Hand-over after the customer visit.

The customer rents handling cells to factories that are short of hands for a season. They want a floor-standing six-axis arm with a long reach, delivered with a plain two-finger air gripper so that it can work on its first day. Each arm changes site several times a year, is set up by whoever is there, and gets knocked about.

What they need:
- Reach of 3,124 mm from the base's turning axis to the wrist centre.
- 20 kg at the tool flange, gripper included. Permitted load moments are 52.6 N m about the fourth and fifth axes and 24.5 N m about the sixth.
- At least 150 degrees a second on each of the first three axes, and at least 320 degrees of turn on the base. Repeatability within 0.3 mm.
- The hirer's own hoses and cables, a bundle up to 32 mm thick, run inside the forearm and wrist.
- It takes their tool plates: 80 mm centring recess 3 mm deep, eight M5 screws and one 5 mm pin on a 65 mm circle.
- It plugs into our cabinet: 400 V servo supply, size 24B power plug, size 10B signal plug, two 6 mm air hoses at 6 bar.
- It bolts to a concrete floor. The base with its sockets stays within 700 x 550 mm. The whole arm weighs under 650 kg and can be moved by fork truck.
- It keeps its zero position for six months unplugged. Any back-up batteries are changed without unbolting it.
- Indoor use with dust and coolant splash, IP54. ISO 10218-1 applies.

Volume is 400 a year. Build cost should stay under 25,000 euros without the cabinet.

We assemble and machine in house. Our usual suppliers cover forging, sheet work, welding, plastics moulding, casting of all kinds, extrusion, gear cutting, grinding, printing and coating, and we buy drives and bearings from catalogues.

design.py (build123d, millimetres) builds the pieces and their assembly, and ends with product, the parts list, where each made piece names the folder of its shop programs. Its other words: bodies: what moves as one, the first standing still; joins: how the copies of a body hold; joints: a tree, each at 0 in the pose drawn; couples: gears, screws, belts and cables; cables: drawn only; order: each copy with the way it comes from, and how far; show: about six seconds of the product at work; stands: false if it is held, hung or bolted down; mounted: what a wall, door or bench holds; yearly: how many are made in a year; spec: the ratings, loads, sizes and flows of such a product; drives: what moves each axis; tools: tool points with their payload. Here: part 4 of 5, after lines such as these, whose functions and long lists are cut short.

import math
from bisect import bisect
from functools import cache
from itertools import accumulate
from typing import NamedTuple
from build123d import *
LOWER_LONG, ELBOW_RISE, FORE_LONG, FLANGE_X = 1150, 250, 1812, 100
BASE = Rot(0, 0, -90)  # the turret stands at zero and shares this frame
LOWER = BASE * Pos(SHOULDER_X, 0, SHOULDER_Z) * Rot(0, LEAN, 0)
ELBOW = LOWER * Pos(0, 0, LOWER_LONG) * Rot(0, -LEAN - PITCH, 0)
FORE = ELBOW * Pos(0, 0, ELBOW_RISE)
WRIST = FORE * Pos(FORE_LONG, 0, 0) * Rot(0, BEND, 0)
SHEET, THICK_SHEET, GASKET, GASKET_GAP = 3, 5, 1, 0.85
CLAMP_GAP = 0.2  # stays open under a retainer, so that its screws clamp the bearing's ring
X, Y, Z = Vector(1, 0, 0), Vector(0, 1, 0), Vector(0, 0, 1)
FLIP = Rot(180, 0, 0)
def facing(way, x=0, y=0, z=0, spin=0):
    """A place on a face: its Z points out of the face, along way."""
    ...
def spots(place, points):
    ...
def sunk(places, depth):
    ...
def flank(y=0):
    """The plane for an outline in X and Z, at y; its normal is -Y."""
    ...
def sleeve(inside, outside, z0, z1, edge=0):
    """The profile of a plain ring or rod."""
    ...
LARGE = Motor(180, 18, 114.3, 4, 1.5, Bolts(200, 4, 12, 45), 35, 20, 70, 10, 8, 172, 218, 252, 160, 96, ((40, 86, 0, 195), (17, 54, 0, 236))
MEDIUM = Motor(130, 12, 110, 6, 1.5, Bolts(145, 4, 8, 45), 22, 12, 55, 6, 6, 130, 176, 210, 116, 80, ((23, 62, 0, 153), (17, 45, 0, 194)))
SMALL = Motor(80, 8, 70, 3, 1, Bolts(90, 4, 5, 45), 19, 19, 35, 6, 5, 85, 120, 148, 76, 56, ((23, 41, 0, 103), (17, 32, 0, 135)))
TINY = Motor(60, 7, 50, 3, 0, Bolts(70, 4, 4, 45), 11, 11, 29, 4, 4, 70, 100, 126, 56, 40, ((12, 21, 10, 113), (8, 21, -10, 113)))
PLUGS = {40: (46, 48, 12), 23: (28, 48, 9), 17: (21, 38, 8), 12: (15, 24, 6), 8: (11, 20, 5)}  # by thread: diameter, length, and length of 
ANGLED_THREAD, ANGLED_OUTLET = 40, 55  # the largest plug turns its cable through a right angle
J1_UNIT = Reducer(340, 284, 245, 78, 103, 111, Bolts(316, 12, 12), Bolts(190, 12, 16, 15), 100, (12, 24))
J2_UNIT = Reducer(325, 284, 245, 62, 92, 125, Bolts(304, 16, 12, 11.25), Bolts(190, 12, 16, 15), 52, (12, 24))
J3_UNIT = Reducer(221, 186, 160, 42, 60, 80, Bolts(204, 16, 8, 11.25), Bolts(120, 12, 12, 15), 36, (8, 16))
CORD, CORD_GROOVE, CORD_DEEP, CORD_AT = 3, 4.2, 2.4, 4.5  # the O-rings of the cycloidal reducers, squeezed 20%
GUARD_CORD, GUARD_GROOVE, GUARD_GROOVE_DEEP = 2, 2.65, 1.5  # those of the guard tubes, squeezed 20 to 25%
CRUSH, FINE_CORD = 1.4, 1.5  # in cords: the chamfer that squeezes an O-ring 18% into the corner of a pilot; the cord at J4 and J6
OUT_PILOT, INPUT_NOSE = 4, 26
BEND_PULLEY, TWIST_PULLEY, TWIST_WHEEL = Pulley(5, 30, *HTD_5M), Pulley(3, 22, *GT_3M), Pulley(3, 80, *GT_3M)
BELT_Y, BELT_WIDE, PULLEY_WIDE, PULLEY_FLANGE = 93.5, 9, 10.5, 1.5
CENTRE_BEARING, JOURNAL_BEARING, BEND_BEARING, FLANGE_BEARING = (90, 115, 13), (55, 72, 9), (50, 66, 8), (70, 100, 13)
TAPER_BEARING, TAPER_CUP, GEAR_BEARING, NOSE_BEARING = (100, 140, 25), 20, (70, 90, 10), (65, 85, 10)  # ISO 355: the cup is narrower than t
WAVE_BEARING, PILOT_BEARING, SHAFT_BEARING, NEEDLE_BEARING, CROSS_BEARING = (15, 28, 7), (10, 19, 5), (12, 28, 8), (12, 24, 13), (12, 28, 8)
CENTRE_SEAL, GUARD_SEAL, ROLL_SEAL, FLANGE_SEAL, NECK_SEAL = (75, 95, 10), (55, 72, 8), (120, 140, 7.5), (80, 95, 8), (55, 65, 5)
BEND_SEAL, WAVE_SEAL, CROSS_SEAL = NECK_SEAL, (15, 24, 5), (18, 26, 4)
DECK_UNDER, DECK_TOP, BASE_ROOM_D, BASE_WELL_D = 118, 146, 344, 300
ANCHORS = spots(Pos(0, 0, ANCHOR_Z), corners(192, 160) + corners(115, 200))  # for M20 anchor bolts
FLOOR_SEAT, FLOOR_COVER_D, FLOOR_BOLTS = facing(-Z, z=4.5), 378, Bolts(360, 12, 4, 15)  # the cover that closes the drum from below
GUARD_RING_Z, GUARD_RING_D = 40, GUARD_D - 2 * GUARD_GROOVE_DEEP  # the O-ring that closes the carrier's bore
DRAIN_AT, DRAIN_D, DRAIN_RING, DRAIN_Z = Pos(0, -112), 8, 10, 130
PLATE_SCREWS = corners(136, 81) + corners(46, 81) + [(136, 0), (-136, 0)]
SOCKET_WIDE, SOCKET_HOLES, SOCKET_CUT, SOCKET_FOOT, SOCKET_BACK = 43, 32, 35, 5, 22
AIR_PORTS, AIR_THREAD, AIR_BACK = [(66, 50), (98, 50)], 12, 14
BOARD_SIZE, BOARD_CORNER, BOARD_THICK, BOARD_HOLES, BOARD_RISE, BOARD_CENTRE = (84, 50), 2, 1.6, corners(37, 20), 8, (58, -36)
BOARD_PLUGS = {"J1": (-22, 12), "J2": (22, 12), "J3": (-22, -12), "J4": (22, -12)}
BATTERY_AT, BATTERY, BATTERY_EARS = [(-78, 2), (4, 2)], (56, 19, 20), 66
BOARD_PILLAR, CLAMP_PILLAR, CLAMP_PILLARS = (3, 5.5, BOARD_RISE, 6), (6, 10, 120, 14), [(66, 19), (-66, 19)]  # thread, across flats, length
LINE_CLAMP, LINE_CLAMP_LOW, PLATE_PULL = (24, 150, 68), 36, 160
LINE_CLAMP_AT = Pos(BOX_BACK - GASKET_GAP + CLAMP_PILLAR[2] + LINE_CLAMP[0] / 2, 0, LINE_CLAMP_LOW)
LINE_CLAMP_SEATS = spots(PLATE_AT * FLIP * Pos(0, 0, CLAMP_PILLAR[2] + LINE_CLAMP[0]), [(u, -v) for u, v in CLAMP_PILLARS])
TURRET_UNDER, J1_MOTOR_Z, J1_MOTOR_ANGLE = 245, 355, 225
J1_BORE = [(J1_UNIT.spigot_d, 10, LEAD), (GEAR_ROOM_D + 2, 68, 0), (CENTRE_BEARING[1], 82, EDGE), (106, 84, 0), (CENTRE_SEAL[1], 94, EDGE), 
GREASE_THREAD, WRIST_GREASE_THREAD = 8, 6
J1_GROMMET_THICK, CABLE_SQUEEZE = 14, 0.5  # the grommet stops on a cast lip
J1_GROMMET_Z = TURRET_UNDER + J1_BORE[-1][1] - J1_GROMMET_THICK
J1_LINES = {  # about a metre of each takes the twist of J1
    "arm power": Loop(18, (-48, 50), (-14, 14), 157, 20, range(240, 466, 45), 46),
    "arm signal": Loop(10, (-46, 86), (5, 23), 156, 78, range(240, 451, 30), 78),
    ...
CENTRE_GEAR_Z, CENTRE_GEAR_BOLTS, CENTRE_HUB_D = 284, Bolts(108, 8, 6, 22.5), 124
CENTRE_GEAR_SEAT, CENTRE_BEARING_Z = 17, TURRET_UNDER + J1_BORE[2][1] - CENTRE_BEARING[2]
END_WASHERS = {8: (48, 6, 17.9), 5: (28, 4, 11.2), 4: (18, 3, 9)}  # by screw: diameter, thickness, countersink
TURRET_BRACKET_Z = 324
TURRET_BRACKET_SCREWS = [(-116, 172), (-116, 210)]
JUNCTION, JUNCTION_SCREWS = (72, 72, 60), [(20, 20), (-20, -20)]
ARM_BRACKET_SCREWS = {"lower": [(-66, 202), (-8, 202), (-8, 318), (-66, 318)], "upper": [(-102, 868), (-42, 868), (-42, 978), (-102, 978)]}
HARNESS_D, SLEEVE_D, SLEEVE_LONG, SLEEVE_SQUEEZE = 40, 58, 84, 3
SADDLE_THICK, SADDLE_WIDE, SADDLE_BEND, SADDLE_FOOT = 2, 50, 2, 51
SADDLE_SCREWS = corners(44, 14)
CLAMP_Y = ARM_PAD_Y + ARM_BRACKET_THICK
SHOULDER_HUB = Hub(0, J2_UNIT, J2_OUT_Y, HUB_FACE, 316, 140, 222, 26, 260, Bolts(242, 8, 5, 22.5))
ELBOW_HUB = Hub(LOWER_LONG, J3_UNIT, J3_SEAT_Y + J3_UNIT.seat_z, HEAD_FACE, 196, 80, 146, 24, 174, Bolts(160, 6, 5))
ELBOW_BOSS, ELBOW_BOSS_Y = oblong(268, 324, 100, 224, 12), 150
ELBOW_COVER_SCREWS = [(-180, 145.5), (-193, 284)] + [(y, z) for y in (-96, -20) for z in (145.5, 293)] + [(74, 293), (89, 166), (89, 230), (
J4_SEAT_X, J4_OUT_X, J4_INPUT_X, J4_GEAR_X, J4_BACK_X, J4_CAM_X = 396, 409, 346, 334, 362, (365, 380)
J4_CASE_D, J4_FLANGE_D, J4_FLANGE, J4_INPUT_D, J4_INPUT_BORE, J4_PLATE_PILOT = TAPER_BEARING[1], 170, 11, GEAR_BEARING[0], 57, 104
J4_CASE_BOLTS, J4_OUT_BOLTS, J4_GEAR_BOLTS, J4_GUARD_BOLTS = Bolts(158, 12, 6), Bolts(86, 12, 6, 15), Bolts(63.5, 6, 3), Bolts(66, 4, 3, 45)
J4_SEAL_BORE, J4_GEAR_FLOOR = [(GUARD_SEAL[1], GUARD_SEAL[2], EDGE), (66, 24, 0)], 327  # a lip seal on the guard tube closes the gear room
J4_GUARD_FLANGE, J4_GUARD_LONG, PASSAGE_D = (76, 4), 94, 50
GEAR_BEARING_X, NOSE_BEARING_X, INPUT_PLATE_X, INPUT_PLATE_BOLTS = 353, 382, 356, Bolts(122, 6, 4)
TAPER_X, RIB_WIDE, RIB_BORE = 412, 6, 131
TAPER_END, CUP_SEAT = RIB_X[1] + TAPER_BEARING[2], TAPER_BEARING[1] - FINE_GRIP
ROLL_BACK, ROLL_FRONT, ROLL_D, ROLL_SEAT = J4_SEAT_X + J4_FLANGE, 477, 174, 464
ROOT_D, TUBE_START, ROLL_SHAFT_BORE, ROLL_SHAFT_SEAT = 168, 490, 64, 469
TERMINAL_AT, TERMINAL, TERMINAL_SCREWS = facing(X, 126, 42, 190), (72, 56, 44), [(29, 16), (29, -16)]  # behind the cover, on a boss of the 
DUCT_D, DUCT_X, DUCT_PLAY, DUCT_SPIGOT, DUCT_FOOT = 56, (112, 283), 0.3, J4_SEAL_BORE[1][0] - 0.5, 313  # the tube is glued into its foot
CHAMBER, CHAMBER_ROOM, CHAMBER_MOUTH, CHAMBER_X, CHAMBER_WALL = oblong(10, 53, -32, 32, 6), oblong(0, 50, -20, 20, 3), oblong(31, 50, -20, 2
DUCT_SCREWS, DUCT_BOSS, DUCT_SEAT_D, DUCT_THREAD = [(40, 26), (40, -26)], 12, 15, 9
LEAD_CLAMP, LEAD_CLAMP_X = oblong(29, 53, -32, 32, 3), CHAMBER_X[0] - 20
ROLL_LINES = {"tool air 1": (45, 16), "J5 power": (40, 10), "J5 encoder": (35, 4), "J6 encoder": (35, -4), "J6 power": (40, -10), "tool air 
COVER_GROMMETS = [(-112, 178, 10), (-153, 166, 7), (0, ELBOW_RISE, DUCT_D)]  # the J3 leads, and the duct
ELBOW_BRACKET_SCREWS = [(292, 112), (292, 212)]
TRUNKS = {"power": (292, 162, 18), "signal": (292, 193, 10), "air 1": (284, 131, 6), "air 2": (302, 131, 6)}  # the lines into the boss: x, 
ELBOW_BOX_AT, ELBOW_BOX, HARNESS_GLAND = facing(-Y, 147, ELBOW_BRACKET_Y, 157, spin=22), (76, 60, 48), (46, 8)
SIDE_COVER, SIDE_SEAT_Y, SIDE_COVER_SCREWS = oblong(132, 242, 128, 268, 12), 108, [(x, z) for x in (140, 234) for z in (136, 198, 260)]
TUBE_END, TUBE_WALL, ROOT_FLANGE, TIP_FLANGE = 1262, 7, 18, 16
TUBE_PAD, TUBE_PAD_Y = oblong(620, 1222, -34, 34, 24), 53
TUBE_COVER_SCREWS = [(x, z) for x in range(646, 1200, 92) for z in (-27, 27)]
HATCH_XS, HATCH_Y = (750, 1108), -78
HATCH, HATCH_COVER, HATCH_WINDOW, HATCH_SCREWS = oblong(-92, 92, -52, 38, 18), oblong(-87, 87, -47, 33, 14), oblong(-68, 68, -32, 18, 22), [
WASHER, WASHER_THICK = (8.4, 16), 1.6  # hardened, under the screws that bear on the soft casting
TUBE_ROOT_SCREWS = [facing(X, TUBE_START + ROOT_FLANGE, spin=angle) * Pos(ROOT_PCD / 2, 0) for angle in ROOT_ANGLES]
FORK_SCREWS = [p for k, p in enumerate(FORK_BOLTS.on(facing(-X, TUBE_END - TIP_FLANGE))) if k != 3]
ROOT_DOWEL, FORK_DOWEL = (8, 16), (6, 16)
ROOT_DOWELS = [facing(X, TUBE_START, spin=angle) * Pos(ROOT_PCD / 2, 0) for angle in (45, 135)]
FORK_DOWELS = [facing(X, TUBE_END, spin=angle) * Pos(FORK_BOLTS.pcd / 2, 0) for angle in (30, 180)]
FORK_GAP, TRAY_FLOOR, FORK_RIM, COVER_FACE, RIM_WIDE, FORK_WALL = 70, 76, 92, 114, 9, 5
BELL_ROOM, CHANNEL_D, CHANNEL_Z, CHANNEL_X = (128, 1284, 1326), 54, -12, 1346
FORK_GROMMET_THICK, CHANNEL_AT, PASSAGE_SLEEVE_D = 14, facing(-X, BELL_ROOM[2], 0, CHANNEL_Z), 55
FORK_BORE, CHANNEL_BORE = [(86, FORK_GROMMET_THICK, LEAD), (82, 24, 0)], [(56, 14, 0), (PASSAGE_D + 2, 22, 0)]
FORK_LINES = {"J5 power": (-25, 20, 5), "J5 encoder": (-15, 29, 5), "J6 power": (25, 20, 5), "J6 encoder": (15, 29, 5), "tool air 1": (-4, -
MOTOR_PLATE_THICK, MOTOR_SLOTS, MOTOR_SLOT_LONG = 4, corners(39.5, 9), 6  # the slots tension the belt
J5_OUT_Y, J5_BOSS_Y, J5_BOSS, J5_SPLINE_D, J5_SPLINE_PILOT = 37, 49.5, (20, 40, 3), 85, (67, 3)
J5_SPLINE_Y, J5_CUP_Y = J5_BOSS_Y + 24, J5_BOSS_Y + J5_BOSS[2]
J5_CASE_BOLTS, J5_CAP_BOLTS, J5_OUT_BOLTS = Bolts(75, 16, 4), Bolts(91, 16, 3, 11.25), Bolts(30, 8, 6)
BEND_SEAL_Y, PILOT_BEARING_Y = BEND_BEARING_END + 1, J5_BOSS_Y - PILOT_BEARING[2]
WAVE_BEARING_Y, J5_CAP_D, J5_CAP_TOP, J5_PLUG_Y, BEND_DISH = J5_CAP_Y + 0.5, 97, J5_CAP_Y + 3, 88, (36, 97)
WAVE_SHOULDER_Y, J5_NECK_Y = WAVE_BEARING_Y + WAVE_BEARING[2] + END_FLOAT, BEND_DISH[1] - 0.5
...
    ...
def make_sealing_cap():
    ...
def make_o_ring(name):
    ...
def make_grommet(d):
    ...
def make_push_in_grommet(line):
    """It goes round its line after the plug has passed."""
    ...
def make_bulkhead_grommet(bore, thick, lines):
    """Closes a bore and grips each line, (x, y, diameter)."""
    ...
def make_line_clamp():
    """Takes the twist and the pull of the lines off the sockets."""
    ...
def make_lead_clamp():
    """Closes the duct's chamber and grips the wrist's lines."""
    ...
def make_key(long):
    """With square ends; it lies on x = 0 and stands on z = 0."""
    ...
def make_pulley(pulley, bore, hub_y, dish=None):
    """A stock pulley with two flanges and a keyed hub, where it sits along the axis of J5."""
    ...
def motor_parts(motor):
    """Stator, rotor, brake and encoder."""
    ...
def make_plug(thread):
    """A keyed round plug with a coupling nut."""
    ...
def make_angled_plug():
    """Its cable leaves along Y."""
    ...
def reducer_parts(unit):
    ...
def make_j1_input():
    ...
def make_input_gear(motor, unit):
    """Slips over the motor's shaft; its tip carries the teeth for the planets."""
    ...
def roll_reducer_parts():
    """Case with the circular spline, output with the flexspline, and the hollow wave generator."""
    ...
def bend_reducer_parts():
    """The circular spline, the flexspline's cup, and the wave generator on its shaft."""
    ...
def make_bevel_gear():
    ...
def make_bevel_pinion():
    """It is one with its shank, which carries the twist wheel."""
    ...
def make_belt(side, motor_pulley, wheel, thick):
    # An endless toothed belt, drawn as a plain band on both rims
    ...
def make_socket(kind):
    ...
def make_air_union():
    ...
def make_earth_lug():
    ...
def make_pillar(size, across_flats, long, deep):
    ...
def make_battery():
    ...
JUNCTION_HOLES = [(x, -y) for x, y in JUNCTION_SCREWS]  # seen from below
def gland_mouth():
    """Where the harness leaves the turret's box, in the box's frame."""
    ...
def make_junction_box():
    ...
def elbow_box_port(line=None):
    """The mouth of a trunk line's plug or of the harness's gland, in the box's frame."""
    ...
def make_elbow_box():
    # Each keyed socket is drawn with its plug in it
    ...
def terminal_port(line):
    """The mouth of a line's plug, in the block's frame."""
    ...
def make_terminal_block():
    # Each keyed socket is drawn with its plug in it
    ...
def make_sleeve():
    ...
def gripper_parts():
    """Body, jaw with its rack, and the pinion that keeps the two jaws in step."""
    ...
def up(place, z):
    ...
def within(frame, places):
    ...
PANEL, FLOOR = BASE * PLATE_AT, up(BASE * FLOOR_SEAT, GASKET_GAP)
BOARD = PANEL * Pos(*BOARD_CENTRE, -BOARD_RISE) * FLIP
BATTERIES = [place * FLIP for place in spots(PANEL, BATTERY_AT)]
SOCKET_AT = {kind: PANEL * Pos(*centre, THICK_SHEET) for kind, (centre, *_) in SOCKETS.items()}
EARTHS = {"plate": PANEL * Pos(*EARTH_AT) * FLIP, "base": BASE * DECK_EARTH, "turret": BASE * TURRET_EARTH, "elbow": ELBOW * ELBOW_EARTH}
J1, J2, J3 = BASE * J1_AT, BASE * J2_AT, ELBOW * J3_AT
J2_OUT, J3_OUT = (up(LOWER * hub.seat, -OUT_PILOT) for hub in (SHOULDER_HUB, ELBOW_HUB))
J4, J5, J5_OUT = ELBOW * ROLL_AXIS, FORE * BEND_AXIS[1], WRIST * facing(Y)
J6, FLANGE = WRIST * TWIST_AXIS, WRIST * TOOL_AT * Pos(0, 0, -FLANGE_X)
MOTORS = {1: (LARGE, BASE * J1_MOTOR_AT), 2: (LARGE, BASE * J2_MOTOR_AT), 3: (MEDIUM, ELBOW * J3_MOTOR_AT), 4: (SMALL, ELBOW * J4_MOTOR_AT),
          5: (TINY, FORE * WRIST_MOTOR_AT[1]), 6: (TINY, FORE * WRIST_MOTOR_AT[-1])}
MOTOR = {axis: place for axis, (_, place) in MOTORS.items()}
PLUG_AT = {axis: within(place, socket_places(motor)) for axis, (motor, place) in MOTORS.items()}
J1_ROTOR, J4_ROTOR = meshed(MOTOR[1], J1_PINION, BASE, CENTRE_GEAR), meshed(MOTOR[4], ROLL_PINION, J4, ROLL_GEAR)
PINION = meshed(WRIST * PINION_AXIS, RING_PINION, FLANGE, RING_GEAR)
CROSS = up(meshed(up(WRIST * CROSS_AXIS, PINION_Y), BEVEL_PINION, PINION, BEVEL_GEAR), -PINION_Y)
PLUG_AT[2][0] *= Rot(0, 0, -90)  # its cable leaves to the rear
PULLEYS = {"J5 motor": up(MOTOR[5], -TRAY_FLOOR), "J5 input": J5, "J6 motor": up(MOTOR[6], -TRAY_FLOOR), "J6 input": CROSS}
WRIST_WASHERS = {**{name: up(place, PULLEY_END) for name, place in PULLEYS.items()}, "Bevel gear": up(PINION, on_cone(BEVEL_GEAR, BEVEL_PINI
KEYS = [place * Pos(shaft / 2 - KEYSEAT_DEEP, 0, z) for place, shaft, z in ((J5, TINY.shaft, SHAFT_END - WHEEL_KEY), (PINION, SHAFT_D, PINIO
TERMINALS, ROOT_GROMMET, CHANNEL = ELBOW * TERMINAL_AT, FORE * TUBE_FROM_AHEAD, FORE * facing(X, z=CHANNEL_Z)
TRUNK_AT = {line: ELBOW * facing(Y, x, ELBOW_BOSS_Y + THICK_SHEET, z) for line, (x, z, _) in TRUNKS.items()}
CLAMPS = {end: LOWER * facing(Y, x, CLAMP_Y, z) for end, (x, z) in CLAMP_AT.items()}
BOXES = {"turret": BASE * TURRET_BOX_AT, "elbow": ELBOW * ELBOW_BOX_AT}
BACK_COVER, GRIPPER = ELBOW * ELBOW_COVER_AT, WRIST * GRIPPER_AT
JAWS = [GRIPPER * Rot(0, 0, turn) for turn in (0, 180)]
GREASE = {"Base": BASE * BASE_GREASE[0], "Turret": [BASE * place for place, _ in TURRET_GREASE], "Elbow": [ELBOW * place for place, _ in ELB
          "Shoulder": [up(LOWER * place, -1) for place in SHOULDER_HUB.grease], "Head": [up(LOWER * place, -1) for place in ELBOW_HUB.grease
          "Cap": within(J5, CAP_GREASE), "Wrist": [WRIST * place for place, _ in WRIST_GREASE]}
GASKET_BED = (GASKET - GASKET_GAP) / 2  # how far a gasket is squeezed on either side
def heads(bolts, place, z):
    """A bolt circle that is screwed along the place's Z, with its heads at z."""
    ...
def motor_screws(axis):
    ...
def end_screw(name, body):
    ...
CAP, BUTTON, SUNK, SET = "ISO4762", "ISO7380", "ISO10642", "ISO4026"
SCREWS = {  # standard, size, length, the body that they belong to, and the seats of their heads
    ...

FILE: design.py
    "Line clamp screw": (CAP, 6, 35, "base", within(BASE, LINE_CLAMP_SEATS)),
    "Floor cover screw": (SUNK, 4, 10, "base", FLOOR_BOLTS.on(up(FLOOR, SHEET))),
    "Plate screw": (BUTTON, 5, 12, "base", spots(up(PANEL, THICK_SHEET), PLATE_SCREWS)),
    "Socket screw": (CAP, 4, 10, "base", spots(up(PANEL, THICK_SHEET + SOCKET_FOOT), socket_screws("power") + socket_screws("signal"))),
    "Battery screw": (CAP, 4, 8, "base", [place * FLIP for place in spots(up(PANEL, -3), BATTERY_SCREWS)]),
    "Board screw": (CAP, 3, 6, "base", spots(up(BOARD, BOARD_THICK), BOARD_HOLES)),
    "Plate earth screw": (BUTTON, 5, 6, "base", [up(EARTHS["plate"], 1)]),
    "Base earth screw": (BUTTON, 5, 8, "base", [up(EARTHS["base"], 1)]),
    "Turret earth screw": (BUTTON, 5, 6, "turret", [up(EARTHS["turret"], 1)]),
    "Elbow earth screw": (BUTTON, 5, 6, "elbow", [up(EARTHS["elbow"], 1)]),
    "J1 case screw": (CAP, 12, 40, "turret", heads(J1_UNIT.case_bolts, J1, J1_UNIT.flange_z)),
    "Centre gear screw": (CAP, 6, 25, "J1 input", CENTRE_GEAR_BOLTS.on(up(BASE, CENTRE_GEAR_Z + CENTRE_GEAR_SEAT))),
    "J1 pinion screw": (SUNK, 8, 25, "J1 rotor", [up(J1_ROTOR, LARGE.tip + 2 + END_WASHERS[8][1])]),
    "J1 motor screw": (CAP, 12, 35, "turret", motor_screws(1)),
    "J2 case screw": (CAP, 12, 50, "turret", heads(J2_UNIT.case_bolts, J2, J2_UNIT.flange_z)),
    "J2 input screw": (CAP, 8, 40, "J2 rotor", [up(MOTOR[2], LARGE.tip + INPUT_NOSE)]),
    "J2 motor screw": (CAP, 12, 30, "turret", motor_screws(2)),
    "Turret bracket screw": (CAP, 8, 16, "turret", spots(up(BASE, TURRET_BRACKET_Z + THICK_SHEET), TURRET_BRACKET_SCREWS)),
    "Turret box screw": (BUTTON, 5, 12, "turret", spots(up(BOXES["turret"], -THICK_SHEET) * FLIP, JUNCTION_HOLES)),
    "J2 carrier screw": (CAP, 16, 55, "lower arm", J2_UNIT.out_bolts.on(LOWER * SHOULDER_HUB.floor)),
    "J3 carrier screw": (CAP, 12, 45, "lower arm", J3_UNIT.out_bolts.on(LOWER * ELBOW_HUB.floor)),
    "Hub cover screw": (BUTTON, 5, 10, "lower arm", [seat for hub in (SHOULDER_HUB, ELBOW_HUB) for seat in hub.cover_bolts.on(up(LOWER * hub.face, SHEET))]),
    "Arm bracket screw": (BUTTON, 5, 10, "lower arm", [LOWER * facing(Y, x, CLAMP_Y, z) for points in ARM_BRACKET_SCREWS.values() for x, z in points]),
    "Saddle screw": (BUTTON, 4, 6, "lower arm", [seat for place in CLAMPS.values() for seat in spots(up(place, SADDLE_THICK), SADDLE_SCREWS)]),
    "J3 case screw": (CAP, 8, 35, "elbow", heads(J3_UNIT.case_bolts, J3, J3_UNIT.flange_z)),
    "J3 input screw": (CAP, 6, 40, "J3 rotor", [up(MOTOR[3], MEDIUM.tip + INPUT_NOSE)]),
    "J3 motor screw": (CAP, 8, 25, "elbow", motor_screws(3)),
    "J4 case screw": (CAP, 6, 80, "elbow", J4_CASE_BOLTS.on(up(J4, ROLL_SEAT))),
    "Input plate screw": (SUNK, 4, 12, "elbow", heads(INPUT_PLATE_BOLTS, J4, INPUT_PLATE_X)),
    "Duct screw": (CAP, 5, 70, "elbow", [place * FLIP for place in spots(up(J4, LEAD_CLAMP_X), DUCT_SCREWS)]),
    "Roll gear screw": (CAP, 3, 20, "J4 input", heads(J4_GEAR_BOLTS, J4, J4_GEAR_X)),
    "J4 pinion screw": (SUNK, 5, 20, "J4 rotor", [up(J4_ROTOR, SMALL.tip + 5 + END_WASHERS[5][1])]),
    "J4 motor screw": (CAP, 5, 16, "elbow", motor_screws(4)),
    "Elbow cover screw": (BUTTON, 5, 10, "elbow", [place * FLIP for place in spots(BACK_COVER, ELBOW_COVER_SCREWS)]),
    "Side cover screw": (BUTTON, 4, 10, "elbow", [ELBOW * facing(Y, x, SIDE_SEAT_Y + GASKET_GAP + SHEET, z) for x, z in SIDE_COVER_SCREWS]),
    "Terminal screw": (CAP, 4, 50, "elbow", [place * FLIP for place in spots(TERMINALS, TERMINAL_SCREWS)]),
    "Elbow bracket screw": (CAP, 6, 16, "elbow", [ELBOW * facing(Y, x, ELBOW_BOSS_Y + THICK_SHEET, z) for x, z in ELBOW_BRACKET_SCREWS]),
    "Elbow box screw": (BUTTON, 5, 12, "elbow", spots(up(BOXES["elbow"], -THICK_SHEET) * FLIP, JUNCTION_HOLES)),
    "J4 guard screw": (SUNK, 3, 10, "forearm", J4_GUARD_BOLTS.on(up(J4, J4_OUT_X))),
    "Roll shaft screw": (CAP, 6, 70, "forearm", J4_OUT_BOLTS.on(up(J4, ROLL_SHAFT_SEAT))),
    "Tube screw": (CAP, 8, 30, "forearm", sunk(within(FORE, TUBE_ROOT_SCREWS), -WASHER_THICK)),
    "Tube cover screw": (BUTTON, 4, 10, "forearm", [FORE * facing(Y, x, TUBE_PAD_Y + GASKET_GAP + SHEET, z) for x, z in TUBE_COVER_SCREWS]),
    "Hatch screw": (BUTTON, 4, 10, "forearm", [FORE * facing(-Y, x + dx, HATCH_Y - GASKET_GAP - SHEET, z) for x in HATCH_XS for dx, z in HATCH_SCREWS]),
    "Fork screw": (CAP, 8, 35, "forearm", sunk(within(FORE, FORK_SCREWS), -WASHER_THICK)),
    "Input cap screw": (CAP, 3, 16, "forearm", J5_CAP_BOLTS.on(up(J5, J5_CAP_TOP))),
    "J5 case screw": (CAP, 4, 50, "forearm", J5_CASE_BOLTS.on(up(J5, J5_CAP_TOP))),
    "J5 motor screw": (CAP, 4, 12, "forearm", motor_screws(5)),
    "J6 motor screw": (CAP, 4, 12, "forearm", motor_screws(6)),
    "J5 plate screw": (CAP, 4, 10, "forearm", spots(up(MOTOR[5], MOTOR_PLATE_THICK), MOTOR_SLOTS)),
    "J6 plate screw": (CAP, 4, 10, "forearm", spots(up(MOTOR[6], MOTOR_PLATE_THICK), MOTOR_SLOTS)),
    "Left cover screw": (CAP, 4, 16, "forearm", within(FORE, cover_seats(1))),
    "Right cover screw": (CAP, 4, 16, "forearm", within(FORE, cover_seats(-1))),
    "J5 motor end screw": end_screw("J5 motor", "J5 rotor"),
    "J5 input end screw": end_screw("J5 input", "J5 input"),
    "J6 motor end screw": end_screw("J6 motor", "J6 rotor"),
    "J6 input end screw": end_screw("J6 input", "J6 input"),
    "Bevel gear end screw": end_screw("Bevel gear", "J6 pinion"),
    "Eccentric set screw": (SET, 6, LOCK_LONG, "wrist", [up(WRIST * ECCENTRIC_LOCK, LOCK_LONG)]),
    "J5 output screw": (CAP, 6, 25, "wrist", J5_OUT_BOLTS.on(up(J5_OUT, J5_CUP_Y))),
    "Trunnion screw": (CAP, 4, 20, "wrist", spots(up(WRIST * CROSS_AXIS, TRUNNION_SEAT), TRUNNION_SCREWS)),
    "Retainer screw": (CAP, 4, 14, "wrist", RETAINER_BOLTS.on(up(J6, RETAINER_SEAT))),
    "Ring gear screw": (CAP, 3, 16, "flange", heads(RING_GEAR_BOLTS, FLANGE, RING_GEAR_SEAT)),
    "Adapter screw": (CAP, 5, 12, "flange", FLANGE_BOLTS.on(up(FLANGE, FLANGE_X + ADAPTER_SEAT))),
    "Gripper screw": (CAP, 6, 35, "flange", spots(up(GRIPPER, GRIPPER_SEAT), GRIPPER_SCREWS)),
    "Front finger screw": (CAP, 6, 40, "front jaw", [JAWS[0] * Pos(FINGER_SCREWS[0][0], 0, JAW_TOP + FINGER_SCREWS[0][1])]),
    "Front heel screw": (CAP, 6, 25, "front jaw", [JAWS[0] * Pos(FINGER_SCREWS[1][0], 0, JAW_TOP + FINGER_SCREWS[1][1])]),
    "Rear finger screw": (CAP, 6, 40, "rear jaw", [JAWS[1] * Pos(FINGER_SCREWS[0][0], 0, JAW_TOP + FINGER_SCREWS[0][1])]),
    "Rear heel screw": (CAP, 6, 25, "rear jaw", [JAWS[1] * Pos(FINGER_SCREWS[1][0], 0, JAW_TOP + FINGER_SCREWS[1][1])]),
}


def screws(name):
    *kind, _, seats = SCREWS[name]
    return [seat * make_screw(*kind) for seat in seats]


if __name__ == "__main__":
    large, medium, small, tiny = (motor_parts(motor) for motor in (LARGE, MEDIUM, SMALL, TINY))
    plugs, grease_plug, wrist_grease_plug = {thread: make_plug(thread) for thread in PLUGS}, make_grease_plug(GREASE_THREAD), make_grease_plug(WRIST_GREASE_THREAD)
    angled_plug, pillar, clamp_pillar, battery, union = make_angled_plug(), make_pillar(*BOARD_PILLAR), make_pillar(*CLAMP_PILLAR), make_battery(), make_air_union()
    saddle, rubber_sleeve, hatch_cover, hatch_gasket, motor_plate = make_saddle(), make_sleeve(), make_hatch_cover(), make_hatch_gasket(), make_motor_plate()
    wrist_end_washer, wheel_key, hose_grommet = make_wrist_end_washer(), make_key(WHEEL_KEY), make_push_in_grommet("air 1")
    washer, shim = turned_piece(sleeve(*WASHER, 0, WASHER_THICK)), turned_piece(sleeve(SHAFT_D, SHIM[0], 0, SHIM[1]))
    tapers, cross_bearings = [up(J4, TAPER_X), up(J4, TAPER_END) * FLIP], [up(CROSS, CROSS_BEARING_Y + k * CROSS_BEARING[2]) for k in (0, 1)]
    root_holes = [hole for line, hole in FORK_LINES.items() if "air" not in line] + [(0, CHANNEL_Z, PASSAGE_SLEEVE_D)]
    gripper_body, jaw, gripper_pinion = gripper_parts()
    finger, earth_lug, carrier_dowel, finger_pin = make_finger(), make_earth_lug(), make_diamond_pin(*J1_UNIT.dowel), make_diamond_pin(*FINGER_DOWEL)
    assembly = Compound(children=[
        BASE * make_base(),  # Base-1
        *[BASE * place * make_anchor_bolt() for place in ANCHORS],  # Anchor bolt
        up(BASE, DECK_UNDER) * make_j1_guard_tube(),  # J1 guard tube-1
        BASE * LINE_CLAMP_AT * make_line_clamp(),  # Line clamp-1
        *[place * FLIP * clamp_pillar for place in spots(PANEL, CLAMP_PILLARS)],  # Clamp pillar
        GREASE["Base"] * grease_plug,  # Base grease plug-1
        up(J1 * DRAIN_AT, -GUARD_GROOVE_DEEP / 2) * make_o_ring("Drain O-ring"),  # Drain O-ring-1
        *[place * carrier_dowel for place in (J1_UNIT.dowel_on(J1), J2_UNIT.dowel_on(J2_OUT))],  # Carrier dowel
        up(BASE, DECK_UNDER + GUARD_RING_Z) * make_o_ring("J1 guard O-ring"),  # J1 guard O-ring-1
        up(FLOOR, GASKET_BED - GASKET) * make_floor_gasket(),  # Floor gasket-1
        FLOOR * make_floor_cover(),  # Floor cover-1
        up(PANEL, GASKET_BED - GASKET) * make_plate_gasket(),  # Plate gasket-1
        PANEL * make_connector_plate(),  # Connector plate-1
        SOCKET_AT["power"] * make_socket("power"),  # Power socket-1
        SOCKET_AT["signal"] * make_socket("signal"),  # Signal socket-1
        *[place * union for place in spots(up(PANEL, THICK_SHEET), AIR_PORTS)],  # Air union
        *[place * earth_lug for place in EARTHS.values()],  # Earth lug
        *[place * pillar for place in spots(up(BOARD, -BOARD_RISE), BOARD_HOLES)],  # Pillar
        BOARD * make_battery_board(),  # Battery board-1
        *[place * battery for place in BATTERIES],  # Battery
        J1 * reducer_parts(J1_UNIT)[0],  # J1 case-1
        J1 * reducer_parts(J1_UNIT)[1],  # J1 carrier-1
        J1 * make_j1_input(),  # J1 input-1
        up(J1, J1_UNIT.seat_z + CORD_AT) * make_o_ring("Large O-ring"),  # Large O-ring-1
        up(BASE, CENTRE_GEAR_Z) * make_centre_gear(),  # Centre gear-1
        up(BASE, CENTRE_BEARING_Z) * bearing_rings(CENTRE_BEARING)[0],  # Centre bearing inner-1
        up(BASE, CENTRE_BEARING_Z) * bearing_rings(CENTRE_BEARING)[1],  # Centre bearing outer-1
        up(BASE, TURRET_UNDER + J1_BORE[4][1]) * FLIP * make_lip_seal(CENTRE_SEAL),  # Centre seal-1
        BASE * make_turret(),  # Turret-1
        up(BASE, J1_GROMMET_Z) * make_bulkhead_grommet(J1_BORE[-1][0], J1_GROMMET_THICK, [(*line.grommet, line.d) for line in J1_LINES.values()]),  # J1 grommet-1
        *[up(MOTOR[axis], LARGE.cord / 2) * make_o_ring("Large motor O-ring") for axis in (1, 2)],  # Large motor O-ring
        *[MOTOR[axis] * large["stator"] for axis in (1, 2)],  # Large stator
        *[place * large["rotor"] for place in (J1_ROTOR, MOTOR[2])],  # Large rotor
        *[MOTOR[axis] * large["brake"] for axis in (1, 2)],  # Large brake
        *[MOTOR[axis] * large["encoder"] for axis in (1, 2)],  # Large encoder
        up(J1_ROTOR, LARGE.shoulder) * make_j1_pinion(),  # J1 pinion-1
        up(J1_ROTOR, LARGE.tip + 2) * make_j1_end_washer(),  # J1 end washer-1
        J2 * reducer_parts(J2_UNIT)[0],  # J2 case-1
        J2_OUT * reducer_parts(J2_UNIT)[1],  # J2 carrier-1
        MOTOR[2] * make_input_gear(LARGE, J2_UNIT),  # J2 input gear-1
        up(J2, J2_UNIT.seat_z + CORD_AT) * make_o_ring("Large O-ring"),  # Large O-ring-2
        *[place * grease_plug for place in GREASE["Turret"]],  # Turret grease plug
        up(BASE, TURRET_BRACKET_Z) * make_turret_bracket(),  # Turret bracket-1
        BOXES["turret"] * make_junction_box(),  # Junction box-1
        BOXES["elbow"] * make_elbow_box(),  # Elbow box-1
        LOWER * make_lower_arm(),  # Lower arm-1
        J3_UNIT.dowel_on(J3_OUT) * make_diamond_pin(*J3_UNIT.dowel),  # Head dowel-1
        up(J2_OUT, -CORD_DEEP / 2) * make_o_ring("Shoulder O-ring"),  # Shoulder O-ring-1
        up(J3_OUT, -CORD_DEEP / 2) * make_o_ring("Head O-ring"),  # Head O-ring-1
        LOWER * SHOULDER_HUB.face * make_shoulder_cover(),  # Shoulder cover-1
        LOWER * ELBOW_HUB.face * make_head_cover(),  # Head cover-1
        *[place * grease_plug for place in GREASE["Shoulder"] + GREASE["Head"]],  # Hub grease plug
        LOWER * flank(CLAMP_Y).location * make_lower_bracket(),  # Lower bracket-1
        LOWER * flank(CLAMP_Y).location * make_upper_bracket(),  # Upper bracket-1
        *[up(place, SLEEVE_D / 2) * Rot(90, 0, 0) * rubber_sleeve for place in CLAMPS.values()],  # Rubber sleeve
        *[place * saddle for place in CLAMPS.values()],  # Saddle
        ELBOW * make_elbow_housing(),  # Elbow housing-1
        J3 * reducer_parts(J3_UNIT)[0],  # J3 case-1
        J3_OUT * reducer_parts(J3_UNIT)[1],  # J3 carrier-1
        MOTOR[3] * make_input_gear(MEDIUM, J3_UNIT),  # J3 input gear-1
        up(J3, J3_UNIT.seat_z + CORD_AT) * make_o_ring("Small O-ring"),  # Small O-ring-1
        up(MOTOR[3], MEDIUM.cord / 2) * make_o_ring("Medium motor O-ring"),  # Medium motor O-ring-1
        up(MOTOR[4], SMALL.cord / 2) * make_o_ring("Small motor O-ring"),  # Small motor O-ring-1
        MOTOR[3] * medium["stator"],  # Medium stator-1
        MOTOR[3] * medium["rotor"],  # Medium rotor-1
        MOTOR[3] * medium["brake"],  # Medium brake-1
        MOTOR[3] * medium["encoder"],  # Medium encoder-1
        MOTOR[4] * small["stator"],  # Small stator-1
        J4_ROTOR * small["rotor"],  # Small rotor-1
        MOTOR[4] * small["brake"],  # Small brake-1
        MOTOR[4] * small["encoder"],  # Small encoder-1
        up(J4_ROTOR, SMALL.shoulder) * make_roll_pinion(),  # Roll pinion-1
        up(J4_ROTOR, SMALL.tip + 5) * make_j4_end_washer(),  # J4 end washer-1
        *[PLUG_AT[axis][0] * angled_plug for axis in (1, 2)],  # Large plug
        *[PLUG_AT[axis][0] * plugs[23] for axis in (3, 4)],  # Medium plug
        *[PLUG_AT[axis][1] * plugs[17] for axis in (1, 2, 3, 4)],  # Small plug
        *[up(J4, x) * make_o_ring("J4 case O-ring") for x in (J4_SEAT_X - FINE_CORD / 2, J4_SEAT_X + J4_FLANGE + FINE_CORD / 2)],  # J4 case O-ring
        up(J4, J4_OUT_X - J4_GUARD_FLANGE[1] - GUARD_GROOVE / 2) * make_o_ring("J4 guard O-ring"),  # J4 guard O-ring-1
        J4 * roll_reducer_parts()[0],  # J4 case-1
        J4 * roll_reducer_parts()[1],  # J4 output-1
        J4 * roll_reducer_parts()[2],  # J4 wave generator-1
        up(J4, J4_GEAR_X) * make_roll_gear(),  # Roll gear-1
        J4 * make_input_plate(),  # Input plate-1
        up(J4, GEAR_BEARING_X) * bearing_rings(GEAR_BEARING)[0],  # Gear bearing inner-1

        up(J4, GEAR_BEARING_X) * bearing_rings(GEAR_BEARING)[1],  # Gear bearing outer-1
        up(J4, NOSE_BEARING_X) * bearing_rings(NOSE_BEARING)[0],  # Nose bearing inner-1
        up(J4, NOSE_BEARING_X) * bearing_rings(NOSE_BEARING)[1],  # Nose bearing outer-1
        up(J4, J4_GEAR_FLOOR - GUARD_SEAL[2]) * make_lip_seal(GUARD_SEAL),  # Guard seal-1
        up(J4, J4_OUT_X) * FLIP * make_j4_guard_tube(),  # J4 guard tube-1
        J4 * make_roll_housing(),  # Roll housing-1
        *[place * taper_rings()[0] for place in tapers],  # Taper bearing inner
        *[place * taper_rings()[1] for place in tapers],  # Taper bearing outer
        J4 * make_cone_spacer(),  # Cone spacer-1
        up(J4, ROLL_FRONT) * FLIP * make_lip_seal(ROLL_SEAL),  # Roll seal-1
        J4 * make_roll_shaft(),  # Roll shaft-1
        *dowels([FORE * ROOT_DOWELS[0]], ROOT_DOWEL),  # Root dowel
        FORE * aimed(*ROOT_DOWELS) * make_diamond_pin(*ROOT_DOWEL),  # Root diamond pin-1
        *[place * grease_plug for place in GREASE["Elbow"]],  # Elbow grease plug
        up(BACK_COVER, SHEET - GASKET_BED) * make_elbow_gasket(),  # Elbow gasket-1
        BACK_COVER * make_elbow_cover(),  # Elbow cover-1
        ELBOW * flank(SIDE_SEAT_Y - GASKET_BED + GASKET).location * make_side_gasket(),  # Side gasket-1
        ELBOW * flank(SIDE_SEAT_Y + GASKET_GAP + SHEET).location * make_side_cover(),  # Side cover-1
        TERMINALS * make_terminal_block(),  # Terminal block-1
        J4 * make_duct_foot(),  # Duct foot-1
        J4 * make_duct_tube(),  # Duct tube-1
        J4 * make_lead_clamp(),  # Lead clamp-1
        up(J4, DUCT_X[0]) * make_tool_bung(),  # Tool way bung-1
        BACK_COVER * Pos(*COVER_GROMMETS[0][:2]) * make_grommet(COVER_GROMMETS[0][2]),  # Power grommet-1
        BACK_COVER * Pos(*COVER_GROMMETS[1][:2]) * make_grommet(COVER_GROMMETS[1][2]),  # Signal grommet-1
        BACK_COVER * Pos(*COVER_GROMMETS[2][:2]) * make_grommet(COVER_GROMMETS[2][2]),  # Tool line grommet-1
        ELBOW * make_elbow_bracket(),  # Elbow bracket-1
        TRUNK_AT["power"] * make_push_in_grommet("power"),  # Large push-in grommet-1
        TRUNK_AT["signal"] * make_push_in_grommet("signal"),  # Medium push-in grommet-1
        *[TRUNK_AT[line] * hose_grommet for line in ("air 1", "air 2")],  # Small push-in grommet
        FORE * make_forearm_tube(),  # Forearm tube-1
        *[place * washer for place in within(FORE, TUBE_ROOT_SCREWS)],  # Tube washer
        *[place * washer for place in within(FORE, FORK_SCREWS)],  # Fork washer
        FORE * flank(TUBE_PAD_Y - GASKET_BED + GASKET).location * make_tube_gasket(),  # Tube gasket-1
        FORE * flank(TUBE_PAD_Y + GASKET_GAP + SHEET).location * make_tube_cover(),  # Tube cover-1
        *[FORE * Pos(x, 0) * flank(HATCH_Y + GASKET_BED).location * hatch_gasket for x in HATCH_XS],  # Hatch gasket
        *[FORE * Pos(x, 0) * flank(HATCH_Y - GASKET_GAP).location * hatch_cover for x in HATCH_XS],  # Hatch cover
        *dowels([FORE * FORK_DOWELS[0]], FORK_DOWEL),  # Fork dowel
        FORE * aimed(*FORK_DOWELS) * FLIP * make_diamond_pin(*FORK_DOWEL),  # Fork diamond pin-1
        FORE * make_wrist_fork(),  # Wrist fork-1
        ROOT_GROMMET * make_bulkhead_grommet(FORK_BORE[0][0], FORK_GROMMET_THICK, root_holes),  # Root grommet-1
        CHANNEL * make_passage_sleeve(),  # Passage sleeve-1
        FORE * flank(FORK_RIM - GASKET_BED + GASKET).location * make_left_gasket(),  # Left gasket-1
        FORE * flank(GASKET_BED - FORK_RIM).location * make_right_gasket(),  # Right gasket-1
        FORE * make_left_cover(),  # Left cover-1
        FORE * make_right_cover(),  # Right cover-1
        *[MOTOR[axis] * tiny["stator"] for axis in (5, 6)],  # Wrist stator
        *[MOTOR[axis] * tiny["rotor"] for axis in (5, 6)],  # Wrist rotor
        *[MOTOR[axis] * tiny["brake"] for axis in (5, 6)],  # Wrist brake
        *[MOTOR[axis] * tiny["encoder"] for axis in (5, 6)],  # Wrist encoder
        *[PLUG_AT[axis][0] * plugs[12] for axis in (5, 6)],  # Wrist plug
        *[PLUG_AT[axis][1] * plugs[8] for axis in (5, 6)],  # Wrist encoder plug
        *[MOTOR[axis] * motor_plate for axis in (5, 6)],  # Motor plate
        PULLEYS["J5 motor"] * make_pulley(BEND_PULLEY, TINY.shaft, TRAY_FLOOR + TINY.shoulder),  # Bend pulley-1
        PULLEYS["J5 input"] * make_pulley(BEND_PULLEY, TINY.shaft, BEND_DISH[1], BEND_DISH),  # Bend wheel-1
        PULLEYS["J6 motor"] * make_pulley(TWIST_PULLEY, TINY.shaft, TRAY_FLOOR + TINY.shoulder),  # Twist pulley-1
        PULLEYS["J6 input"] * make_pulley(TWIST_WHEEL, SHAFT_D, TWIST_HUB_Y, WHEEL_DISH),  # Twist wheel-1
        *[place * wrist_end_washer for place in WRIST_WASHERS.values()],  # Wrist end washer
        KEYS[1] * make_key(SHAFT_KEY),  # Shaft key-1
        *[place * wheel_key for place in KEYS[::2]],  # Wheel key
        FORE * flank(BELT_Y + (PULLEY_WIDE + BELT_WIDE) / 2).location * make_belt(1, BEND_PULLEY, BEND_PULLEY, 1.8),  # Bend belt-1
        FORE * flank(-BELT_Y - (PULLEY_WIDE - BELT_WIDE) / 2).location * make_belt(-1, TWIST_PULLEY, TWIST_WHEEL, 1.2),  # Twist belt-1
        J5 * bend_reducer_parts()[0],  # J5 case-1
        J5_OUT * bend_reducer_parts()[1],  # J5 output-1
        J5 * bend_reducer_parts()[2],  # J5 wave generator-1
        J5 * make_input_cap(),  # Input cap-1
        *[place * wrist_grease_plug for place in GREASE["Cap"] + GREASE["Wrist"]],  # Wrist grease plug
        J5 * make_bend_barrel(),  # Bend barrel-1
        J5 * make_bend_ring(),  # Bend ring-1
        J5_OUT * make_bend_hub(),  # Bend hub-1
        up(J5, J5_OUT_Y) * bearing_rings(BEND_BEARING)[0],  # Bend bearing inner-1
        up(J5, J5_OUT_Y) * bearing_rings(BEND_BEARING)[1],  # Bend bearing outer-1
        up(J5, BEND_SEAL_Y) * make_lip_seal(BEND_SEAL),  # Bend seal-1
        up(J5, J5_NECK_Y) * FLIP * make_lip_seal(WAVE_SEAL),  # Wave seal-1
        up(J5, WAVE_BEARING_Y) * bearing_rings(WAVE_BEARING)[0],  # Wave bearing inner-1
        up(J5, WAVE_BEARING_Y) * bearing_rings(WAVE_BEARING)[1],  # Wave bearing outer-1
        up(J5, PILOT_BEARING_Y) * bearing_rings(PILOT_BEARING)[0],  # Pilot bearing inner-1
        up(J5, PILOT_BEARING_Y) * bearing_rings(PILOT_BEARING)[1],  # Pilot bearing outer-1
        up(FORE * BEND_AXIS[-1], JOURNAL_Y) * bearing_rings(JOURNAL_BEARING)[0],  # Journal bearing inner-1
        up(FORE * BEND_AXIS[-1], JOURNAL_Y) * bearing_rings(JOURNAL_BEARING)[1],  # Journal bearing outer-1
        WRIST * make_wrist_body(),  # Wrist body-1
        WRIST * CROSS_AXIS * make_trunnion(),  # Trunnion-1
        *[place * bearing_rings(CROSS_BEARING)[0] for place in cross_bearings],  # Cross bearing inner
        *[place * bearing_rings(CROSS_BEARING)[1] for place in cross_bearings],  # Cross bearing outer
        CROSS * make_seal_sleeve(),  # Seal sleeve-1
        up(CROSS, CROSS_BEARING_END + SLEEVE_CORD / 2) * make_o_ring("Sleeve O-ring"),  # Sleeve O-ring-1
        up(CROSS, CROSS_SEAL_Y + CROSS_SEAL[2]) * FLIP * make_lip_seal(CROSS_SEAL),  # Cross seal-1
        up(CROSS, PINION_Y) * make_bevel_pinion(),  # Bevel pinion-1
        PINION * make_bevel_gear(),  # Bevel gear-1
        *[up(place, z - SHIM[1]) * shim for place, z in ((PINION, SHAFT_BEARING_X), (CROSS, CROSS_BEARING_Y))],  # Bevel shim
        WRIST * ECCENTRIC_AXIS * make_eccentric_sleeve(),  # Eccentric sleeve-1
        PINION * make_pinion_shaft(),  # Pinion shaft-1
        up(PINION, SHAFT_BEARING_X) * bearing_rings(SHAFT_BEARING)[0],  # Shaft bearing inner-1
        up(PINION, SHAFT_BEARING_X) * bearing_rings(SHAFT_BEARING)[1],  # Shaft bearing outer-1
        PINION * make_pinion_spacer(),  # Pinion spacer-1
        up(PINION, NEEDLE_X) * bearing_rings(NEEDLE_BEARING)[0],  # Needle bearing inner-1
        up(PINION, NEEDLE_X) * bearing_rings(NEEDLE_BEARING)[1],  # Needle bearing outer-1
        up(PINION, BEVEL_CAP[0]) * make_sealing_cap(),  # Sealing cap-1
        up(J6, WRIST_RING_FRONT - RING_BORE[2][1]) * make_lip_seal(NECK_SEAL),  # Neck seal-1
        FLANGE * make_ring_gear(),  # Ring gear-1
        up(J6, FLANGE_BEARING_X) * bearing_rings(FLANGE_BEARING)[0],  # Flange bearing inner-1
        up(J6, FLANGE_BEARING_X) * bearing_rings(FLANGE_BEARING)[1],  # Flange bearing outer-1
        FLANGE * make_tool_flange(),  # Tool flange-1
        J6 * make_bearing_retainer(),  # Bearing retainer-1
        up(J6, WRIST_RING_FRONT + CLAMP_GAP - FINE_CORD / 2) * make_o_ring("Retainer O-ring"),  # Retainer O-ring-1
        up(J6, RETAINER_FRONT) * FLIP * make_lip_seal(FLANGE_SEAL),  # Flange seal-1
        WRIST * TOOL_AT * make_adapter(),  # Adapter-1
        FLANGE_DOWEL.on(up(FLANGE, FLANGE_X))[0] * FLIP * make_diamond_pin(*FLANGE_PIN),  # Flange dowel-1
        *dowels(spots(GRIPPER, GRIPPER_DOWELS[:1]), GRIPPER_DOWEL),  # Gripper dowel
        aimed(*spots(GRIPPER, GRIPPER_DOWELS)) * make_diamond_pin(*GRIPPER_DOWEL),  # Gripper diamond pin-1
        *dowels([up(seat, JAW_TOP) * Pos(*FINGER_DOWELS[0]) for seat in JAWS], FINGER_DOWEL),  # Finger dowel
        *[aimed(*spots(up(seat, JAW_TOP), FINGER_DOWELS)) * FLIP * finger_pin for seat in JAWS],  # Finger diamond pin
        GRIPPER * gripper_body,  # Gripper body-1
        GRIPPER * gripper_pinion,  # Gripper pinion-1
        *[place * jaw for place in JAWS],  # Gripper jaw
        *[up(place, JAW_TOP) * finger for place in JAWS],  # Finger
        *screws("J1 carrier screw"),  # J1 carrier screw
        *screws("J1 guard screw"),  # J1 guard screw
        *screws("Line clamp screw"),  # Line clamp screw
        *screws("Floor cover screw"),  # Floor cover screw
        *screws("Plate screw"),  # Plate screw
        *screws("Socket screw"),  # Socket screw
        *screws("Battery screw"),  # Battery screw
        *screws("Board screw"),  # Board screw
        *screws("Plate earth screw"),  # Plate earth screw
        *screws("Base earth screw"),  # Base earth screw
        *screws("Turret earth screw"),  # Turret earth screw
        *screws("Elbow earth screw"),  # Elbow earth screw
        *screws("J1 case screw"),  # J1 case screw
        *screws("Centre gear screw"),  # Centre gear screw
        *screws("J1 pinion screw"),  # J1 pinion screw
        *screws("J1 motor screw"),  # J1 motor screw
        *screws("J2 case screw"),  # J2 case screw
        *screws("J2 input screw"),  # J2 input screw
        *screws("J2 motor screw"),  # J2 motor screw
        *screws("Turret bracket screw"),  # Turret bracket screw
        *screws("Turret box screw"),  # Turret box screw
        *screws("J2 carrier screw"),  # J2 carrier screw
        *screws("J3 carrier screw"),  # J3 carrier screw
        *screws("Hub cover screw"),  # Hub cover screw
        *screws("Arm bracket screw"),  # Arm bracket screw
        *screws("Saddle screw"),  # Saddle screw
        *screws("J3 case screw"),  # J3 case screw
        *screws("J3 input screw"),  # J3 input screw
        *screws("J3 motor screw"),  # J3 motor screw
        *screws("J4 case screw"),  # J4 case screw
        *screws("Input plate screw"),  # Input plate screw
        *screws("Duct screw"),  # Duct screw
        *screws("Roll gear screw"),  # Roll gear screw
        *screws("J4 pinion screw"),  # J4 pinion screw
        *screws("J4 motor screw"),  # J4 motor screw
        *screws("Elbow cover screw"),  # Elbow cover screw
        *screws("Side cover screw"),  # Side cover screw
        *screws("Terminal screw"),  # Terminal screw
        *screws("Elbow bracket screw"),  # Elbow bracket screw
        *screws("Elbow box screw"),  # Elbow box screw
        *screws("J4 guard screw"),  # J4 guard screw
        *screws("Roll shaft screw"),  # Roll shaft screw
        *screws("Tube screw"),  # Tube screw
        *screws("Tube cover screw"),  # Tube cover screw
        *screws("Hatch screw"),  # Hatch screw
        *screws("Fork screw"),  # Fork screw
        *screws("Input cap screw"),  # Input cap screw
        *screws("J5 case screw"),  # J5 case screw
        *screws("J5 motor screw"),  # J5 motor screw
        *screws("J6 motor screw"),  # J6 motor screw
        *screws("J5 plate screw"),  # J5 plate screw
        *screws("J6 plate screw"),  # J6 plate screw
        *screws("Left cover screw"),  # Left cover screw
        *screws("Right cover screw"),  # Right cover screw
        *screws("J5 motor end screw"),  # J5 motor end screw
        *screws("J5 input end screw"),  # J5 input end screw
        *screws("J6 motor end screw"),  # J6 motor end screw
        *screws("J6 input end screw"),  # J6 input end screw
        *screws("Bevel gear end screw"),  # Bevel gear end screw
        *screws("Eccentric set screw"),  # Eccentric set screw
        *screws("J5 output screw"),  # J5 output screw
        *screws("Trunnion screw"),  # Trunnion screw
        *screws("Retainer screw"),  # Retainer screw
        *screws("Ring gear screw"),  # Ring gear screw
        *screws("Adapter screw"),  # Adapter screw
        *screws("Gripper screw"),  # Gripper screw
        *screws("Front finger screw"),  # Front finger screw
        *screws("Front heel screw"),  # Front heel screw
        *screws("Rear finger screw"),  # Rear finger screw
        *screws("Rear heel screw"),  # Rear heel screw
    ])


# ---------------------------------------------------------------- cables
FRAMES = {"base": BASE, "turret": BASE, "lower arm": LOWER, "elbow": ELBOW, "forearm": FORE, "wrist": WRIST, "flange": WRIST}
BEND_RADIUS = 3.3  # in diameters, of each line; the loose sleeve round the harness sets no limit of its own
BORE_LANE, TUBE_LANE = 21.7, 33  # the wrist's lines lie along the wall of the guard tube and of the forearm, and leave the middle to a tool's lines


def via(body, *points):
    return [(body, (FRAMES[body] * Pos(*point)).position) for point in points]


def leaves(body, place, straight):
    """A cable's end at a place, and its first straight run along the place's Z."""
    return [(body, place.position), (body, up(place, straight).position)]


def enters(body, place, straight):
    return leaves(body, place, straight)[::-1]


def cable(d, finish, stops, bend=BEND_RADIUS):
    """Straight from stop to stop, with the corners rounded."""
    ways = [(b - a).normalized() for (_, a), (_, b) in zip(stops, stops[1:])]
    through = [(*stops[0], ways[0])]
    for (body, corner), a, b in zip(stops[1:], ways, ways[1:]):
        half, r = math.radians(a.get_angle(b)) / 2, bend * d
        crown = (body, corner + (b - a).normalized() * r * (1 / math.cos(half) - 1), (a + b).normalized()) if half > 0.01 else (body, corner, b)
        through += [(body, corner - a * r * math.tan(half), a), crown, (body, corner + b * r * math.tan(half), b)] if half > 0.1 else [crown]
    through.append((*stops[-1], ways[-1]))
    return {"d": d, "finish": finish, "through": [[body, [round(v, 2) for v in point], [round(v, 4) for v in way]] for body, point, way in through]}


def socket_back(kind, u, v):
    return SOCKET_AT[kind] * Pos(u, v, -THICK_SHEET - SOCKET_BACK) * FLIP


def plug_back(axis, k):
    thread = MOTORS[axis][0].sockets[k][0]
    place = up(PLUG_AT[axis][k], PLUGS[thread][1])
    return place * facing(Y, y=ANGLED_OUTLET) if thread == ANGLED_THREAD else place


def turret_box(way, along, z):
    return BOXES["turret"] * facing(way, *(way * JUNCTION[0] / 2 + Z.cross(way) * along + Z * z))


def from_terminals(line, straight):
    return leaves("elbow", TERMINALS * terminal_port(line), straight)


def lug_end(name):
    return EARTHS[name] * facing(-X, -24, 0, 2.3)


def through_j1(name, high):
    """Through the plate's clamp, round the drum, up the guard tube, and through the turret's grommet to the height high."""
    line, x = J1_LINES[name], LINE_CLAMP_AT.position.X
    straight = LINE_CLAMP[0] / 2 + 1.5 * line.d
    lane = [(*tuple(polar(line.radius, math.radians(angle)))[:2], line.level) for angle in line.angles]
    return (via("base", (x - straight, *line.clamp), (x + straight, *line.clamp), *lane, (*line.grommet, line.knee))
            + via("turret", (*line.grommet, J1_GROMMET_Z), (*line.grommet, high)))


def through_forearm(line, end):
    """From the terminal block through the lead clamp into J4, then in a slack spiral along the tube, and through the fork's root to a place along X."""
    (u, v), (y, z, d), plug = ROLL_LINES[line], FORK_LINES[line], (TERMINAL_AT * terminal_port(line)).position
    wall, level = math.sqrt(BORE_LANE ** 2 - v ** 2), max(ELBOW_RISE + v, plug.Z + BEND_RADIUS * d)
    first, last = math.atan2(v, wall), math.atan2(z, y) + 2 * math.pi * (y < 0 and z < 0)
    spiral = [(x, *tuple(polar(TUBE_LANE, first + (last - first) * k / 4))[:2]) for k, x in enumerate(range(600, 1100, 140))]
    return (from_terminals(line, level - plug.Z)
            + via("elbow", (plug.X + 30, plug.Y, level), (LEAD_CLAMP_X - 10, u, ELBOW_RISE + v), (CHAMBER_X[0] + 13, u, ELBOW_RISE + v), (CHAMBER_X[1] - 11, wall, ELBOW_RISE + v))
            + via("forearm", (TUBE_START + 30, wall, v), *spiral, (TUBE_END - 80, y, z), (TUBE_END - 50, y, z), (end, y, z)))


def trunk(line, outside, inside):
    """From its plug at the elbow's box through its grommet in the bracket, between two places along Y, to the terminal block."""
    x, z, d = TRUNKS[line]
    return (leaves("elbow", BOXES["elbow"] * elbow_box_port(line), d + 6) + via("elbow", (x, outside, z), (x, inside, z))
            + from_terminals(f"elbow {line}", 22)[::-1])


def board_plug(name):
    return BOARD * Pos(*BOARD_PLUGS[name], BOARD_THICK)


def union_back(k):
    return PANEL * Pos(*AIR_PORTS[k], THICK_SHEET - AIR_BACK) * FLIP


def gripper_port(k):
    return GRIPPER * Pos(*GRIPPER_PORTS[k], -6) * FLIP


POWER, SIGNAL, AIR, EARTH_WIRE, WIRE, PALE = "black rubber", "#2b2d30 rubber", "#23262b plastic", "#7fb32a plastic", "#c0281e plastic", "#d9dae2 plastic"
CABLES = {
    # A sleeve that lies loosely round the arm's power, signal and air lines; it is drawn as one round cable
    # It is clamped at a mark that leaves 670 mm free between the turret's gland and the lower clamp's rubber sleeve
    "harness": cable(HARNESS_D, PALE, leaves("turret", BOXES["turret"] * gland_mouth(), 30) + via("turret", (-60, 266, 386), (86, 326, 322))
        + via("lower arm", (58, 356, 14), (-70, 240, 148), (-70, 240, 340), (-105, 240, 720), (-105, 240, 902), (-258, 232, 1120), (-186, 238, 1274))
        + enters("elbow", BOXES["elbow"] * elbow_box_port(), 70), bend=3),
    "arm power": cable(18, POWER, leaves("base", socket_back("power", -3, 4), 20) + through_j1("arm power", 420)
        + via("turret", (-228, 60, 400)) + enters("turret", turret_box(-Y, -14, 40), 60)),
    "arm signal": cable(10, SIGNAL, leaves("base", socket_back("signal", -8, 6), 22) + through_j1("arm signal", 400)
        + via("turret", (-160, 100, 388)) + enters("turret", turret_box(-Y, 16, 42), 60)),
    "J1 power": cable(15, POWER, leaves("base", socket_back("power", 42, 0), 20) + through_j1("J1 power", 425)
        + via("turret", (-105, 8, 425)) + enters("turret", plug_back(1, 0), 70)),
    "J1 encoder": cable(7, SIGNAL, leaves("base", socket_back("signal", 22, 8), 16) + through_j1("J1 encoder", 426)
        + via("turret", (-120, 40, 520), (-170, 30, 590)) + enters("turret", plug_back(1, 1), 50)),
    "J2 power": cable(15, POWER, leaves("base", socket_back("power", 22, 4), 20) + through_j1("J2 power", 410) + enters("turret", plug_back(2, 0), 85)),
    "J2 encoder": cable(7, SIGNAL, leaves("base", socket_back("signal", 10, 8), 16) + through_j1("J2 encoder", 390)
        + via("turret", (24, -61, 390), (47, -132, 380), (100, -236, 390)) + enters("turret", plug_back(2, 1), 50)),
    "air 1": cable(6, AIR, leaves("base", union_back(0), 20) + through_j1("air 1", 382)
        + via("turret", (0, 50, 382), (-150, 130, 372)) + enters("turret", turret_box(-Y, 4, 18), 40)),
    "air 2": cable(6, AIR, leaves("base", union_back(1), 20) + through_j1("air 2", 380)
        + via("turret", (26, 56, 380), (-140, 140, 366)) + enters("turret", turret_box(-Y, 20, 18), 40)),
    "plate earth": cable(4, EARTH_WIRE, leaves("base", lug_end("plate"), 21) + via("base", (-331, 50, 98), (-316, 20, 75)) + enters("base", socket_back("power", 50, -10), 22)),
    "base earth": cable(4, EARTH_WIRE, leaves("base", lug_end("base"), 20) + via("base", (-110, 50, 100), (-200, 86, 98), (-200, 86, 170), (-200, -80, 170), (-250, -80, 170), (-262, 44, 150), (-268, 44, 44))
        + enters("base", socket_back("power", 50, 8), 30)),  # its loop lets the plate out
    "turret earth": cable(4, EARTH_WIRE, leaves("turret", lug_end("turret"), 12) + via("turret", (-232, 180, 341)) + enters("turret", turret_box(-Y, -18, 12), 16)),

    "elbow earth": cable(4, EARTH_WIRE, leaves("elbow", lug_end("elbow"), 14) + enters("elbow", BOXES["elbow"] * facing(X, ELBOW_BOX[0] / 2, 18, 8), 16)),
    "pack sense": cable(3, WIRE, leaves("base", socket_back("signal", 22, -8), 16) + enters("base", board_plug("J1"), 30)),
    "backup": cable(3, WIRE, leaves("base", socket_back("signal", 10, -8), 24) + enters("base", board_plug("J2"), 38)),
    "battery 1": cable(3, WIRE, leaves("base", BATTERIES[0] * Pos(20, 0, BATTERY[2]), 20) + enters("base", board_plug("J4"), 32)),
    "battery 2": cable(3, WIRE, leaves("base", BATTERIES[1] * Pos(0, 0, BATTERY[2]), 13) + enters("base", board_plug("J3"), 22)),
    "elbow power": cable(18, POWER, trunk("power", 294, 46)),
    "elbow signal": cable(10, SIGNAL, trunk("signal", 294, 56)),
    "elbow air 1": cable(6, AIR, trunk("air 1", 289, 26)),
    "elbow air 2": cable(6, AIR, trunk("air 2", 306, 10)),
    "J3 power": cable(10, POWER, from_terminals("J3 power", 22) + via("elbow", (156, -112, 178)) + enters("elbow", plug_back(3, 0), 68)),
    "J3 encoder": cable(7, SIGNAL, from_terminals("J3 encoder", 22) + via("elbow", (150, -153, 166)) + enters("elbow", plug_back(3, 1), 83)),
    "J4 power": cable(7, POWER, from_terminals("J4 power", 22) + via("elbow", (150, -186, 215)) + enters("elbow", plug_back(4, 0), 34)),
    "J4 encoder": cable(6, SIGNAL, from_terminals("J4 encoder", 22) + via("elbow", (150, -110, 232), (166, -166, 232)) + enters("elbow", plug_back(4, 1), 30)),
    "J5 power": cable(5, POWER, through_forearm("J5 power", 1290) + via("forearm", (1340, -39, 10), (1463, -39, 10)) + enters("forearm", plug_back(5, 0), 18)),
    "J5 encoder": cable(5, SIGNAL, through_forearm("J5 encoder", 1290) + via("forearm", (1340, -29, 18), (1478, -29, 18)) + enters("forearm", plug_back(5, 1), 37)),
    "J6 power": cable(5, POWER, through_forearm("J6 power", 1290) + via("forearm", (1340, 39, 10), (1455, 39, 10)) + enters("forearm", plug_back(6, 0), 18)),
    "J6 encoder": cable(5, SIGNAL, through_forearm("J6 encoder", 1290) + via("forearm", (1340, 29, 18), (1440, 29, 18)) + enters("forearm", plug_back(6, 1), 37)),
    "tool air 1": cable(6, AIR, through_forearm("tool air 1", 1600) + via("forearm", (1760, -8, 10)) + enters("flange", gripper_port(0), 118)),
    "tool air 2": cable(6, AIR, through_forearm("tool air 2", 1600) + via("forearm", (1760, 8, 10)) + enters("flange", gripper_port(1), 118)),
}


# ---------------------------------------------------------------- the product
def xyz(place):
    return [round(v, 3) for v in (place.position if isinstance(place, Location) else place)]


def axis_of(place, sign=1):
    return [round(sign * v, 6) for v in place.z_axis.direction]


def copies(name, *numbers):
    return [f"{name}-{k}" for k in numbers or range(1, len(SCREWS[name][-1]) + 1)]


def one(names):
    """Copies from a list of names with commas; a name without a number is the only one of its kind."""
    return [name if name[-1].isdigit() and name[-2] == "-" else f"{name}-1" for name in names.split(", ")]
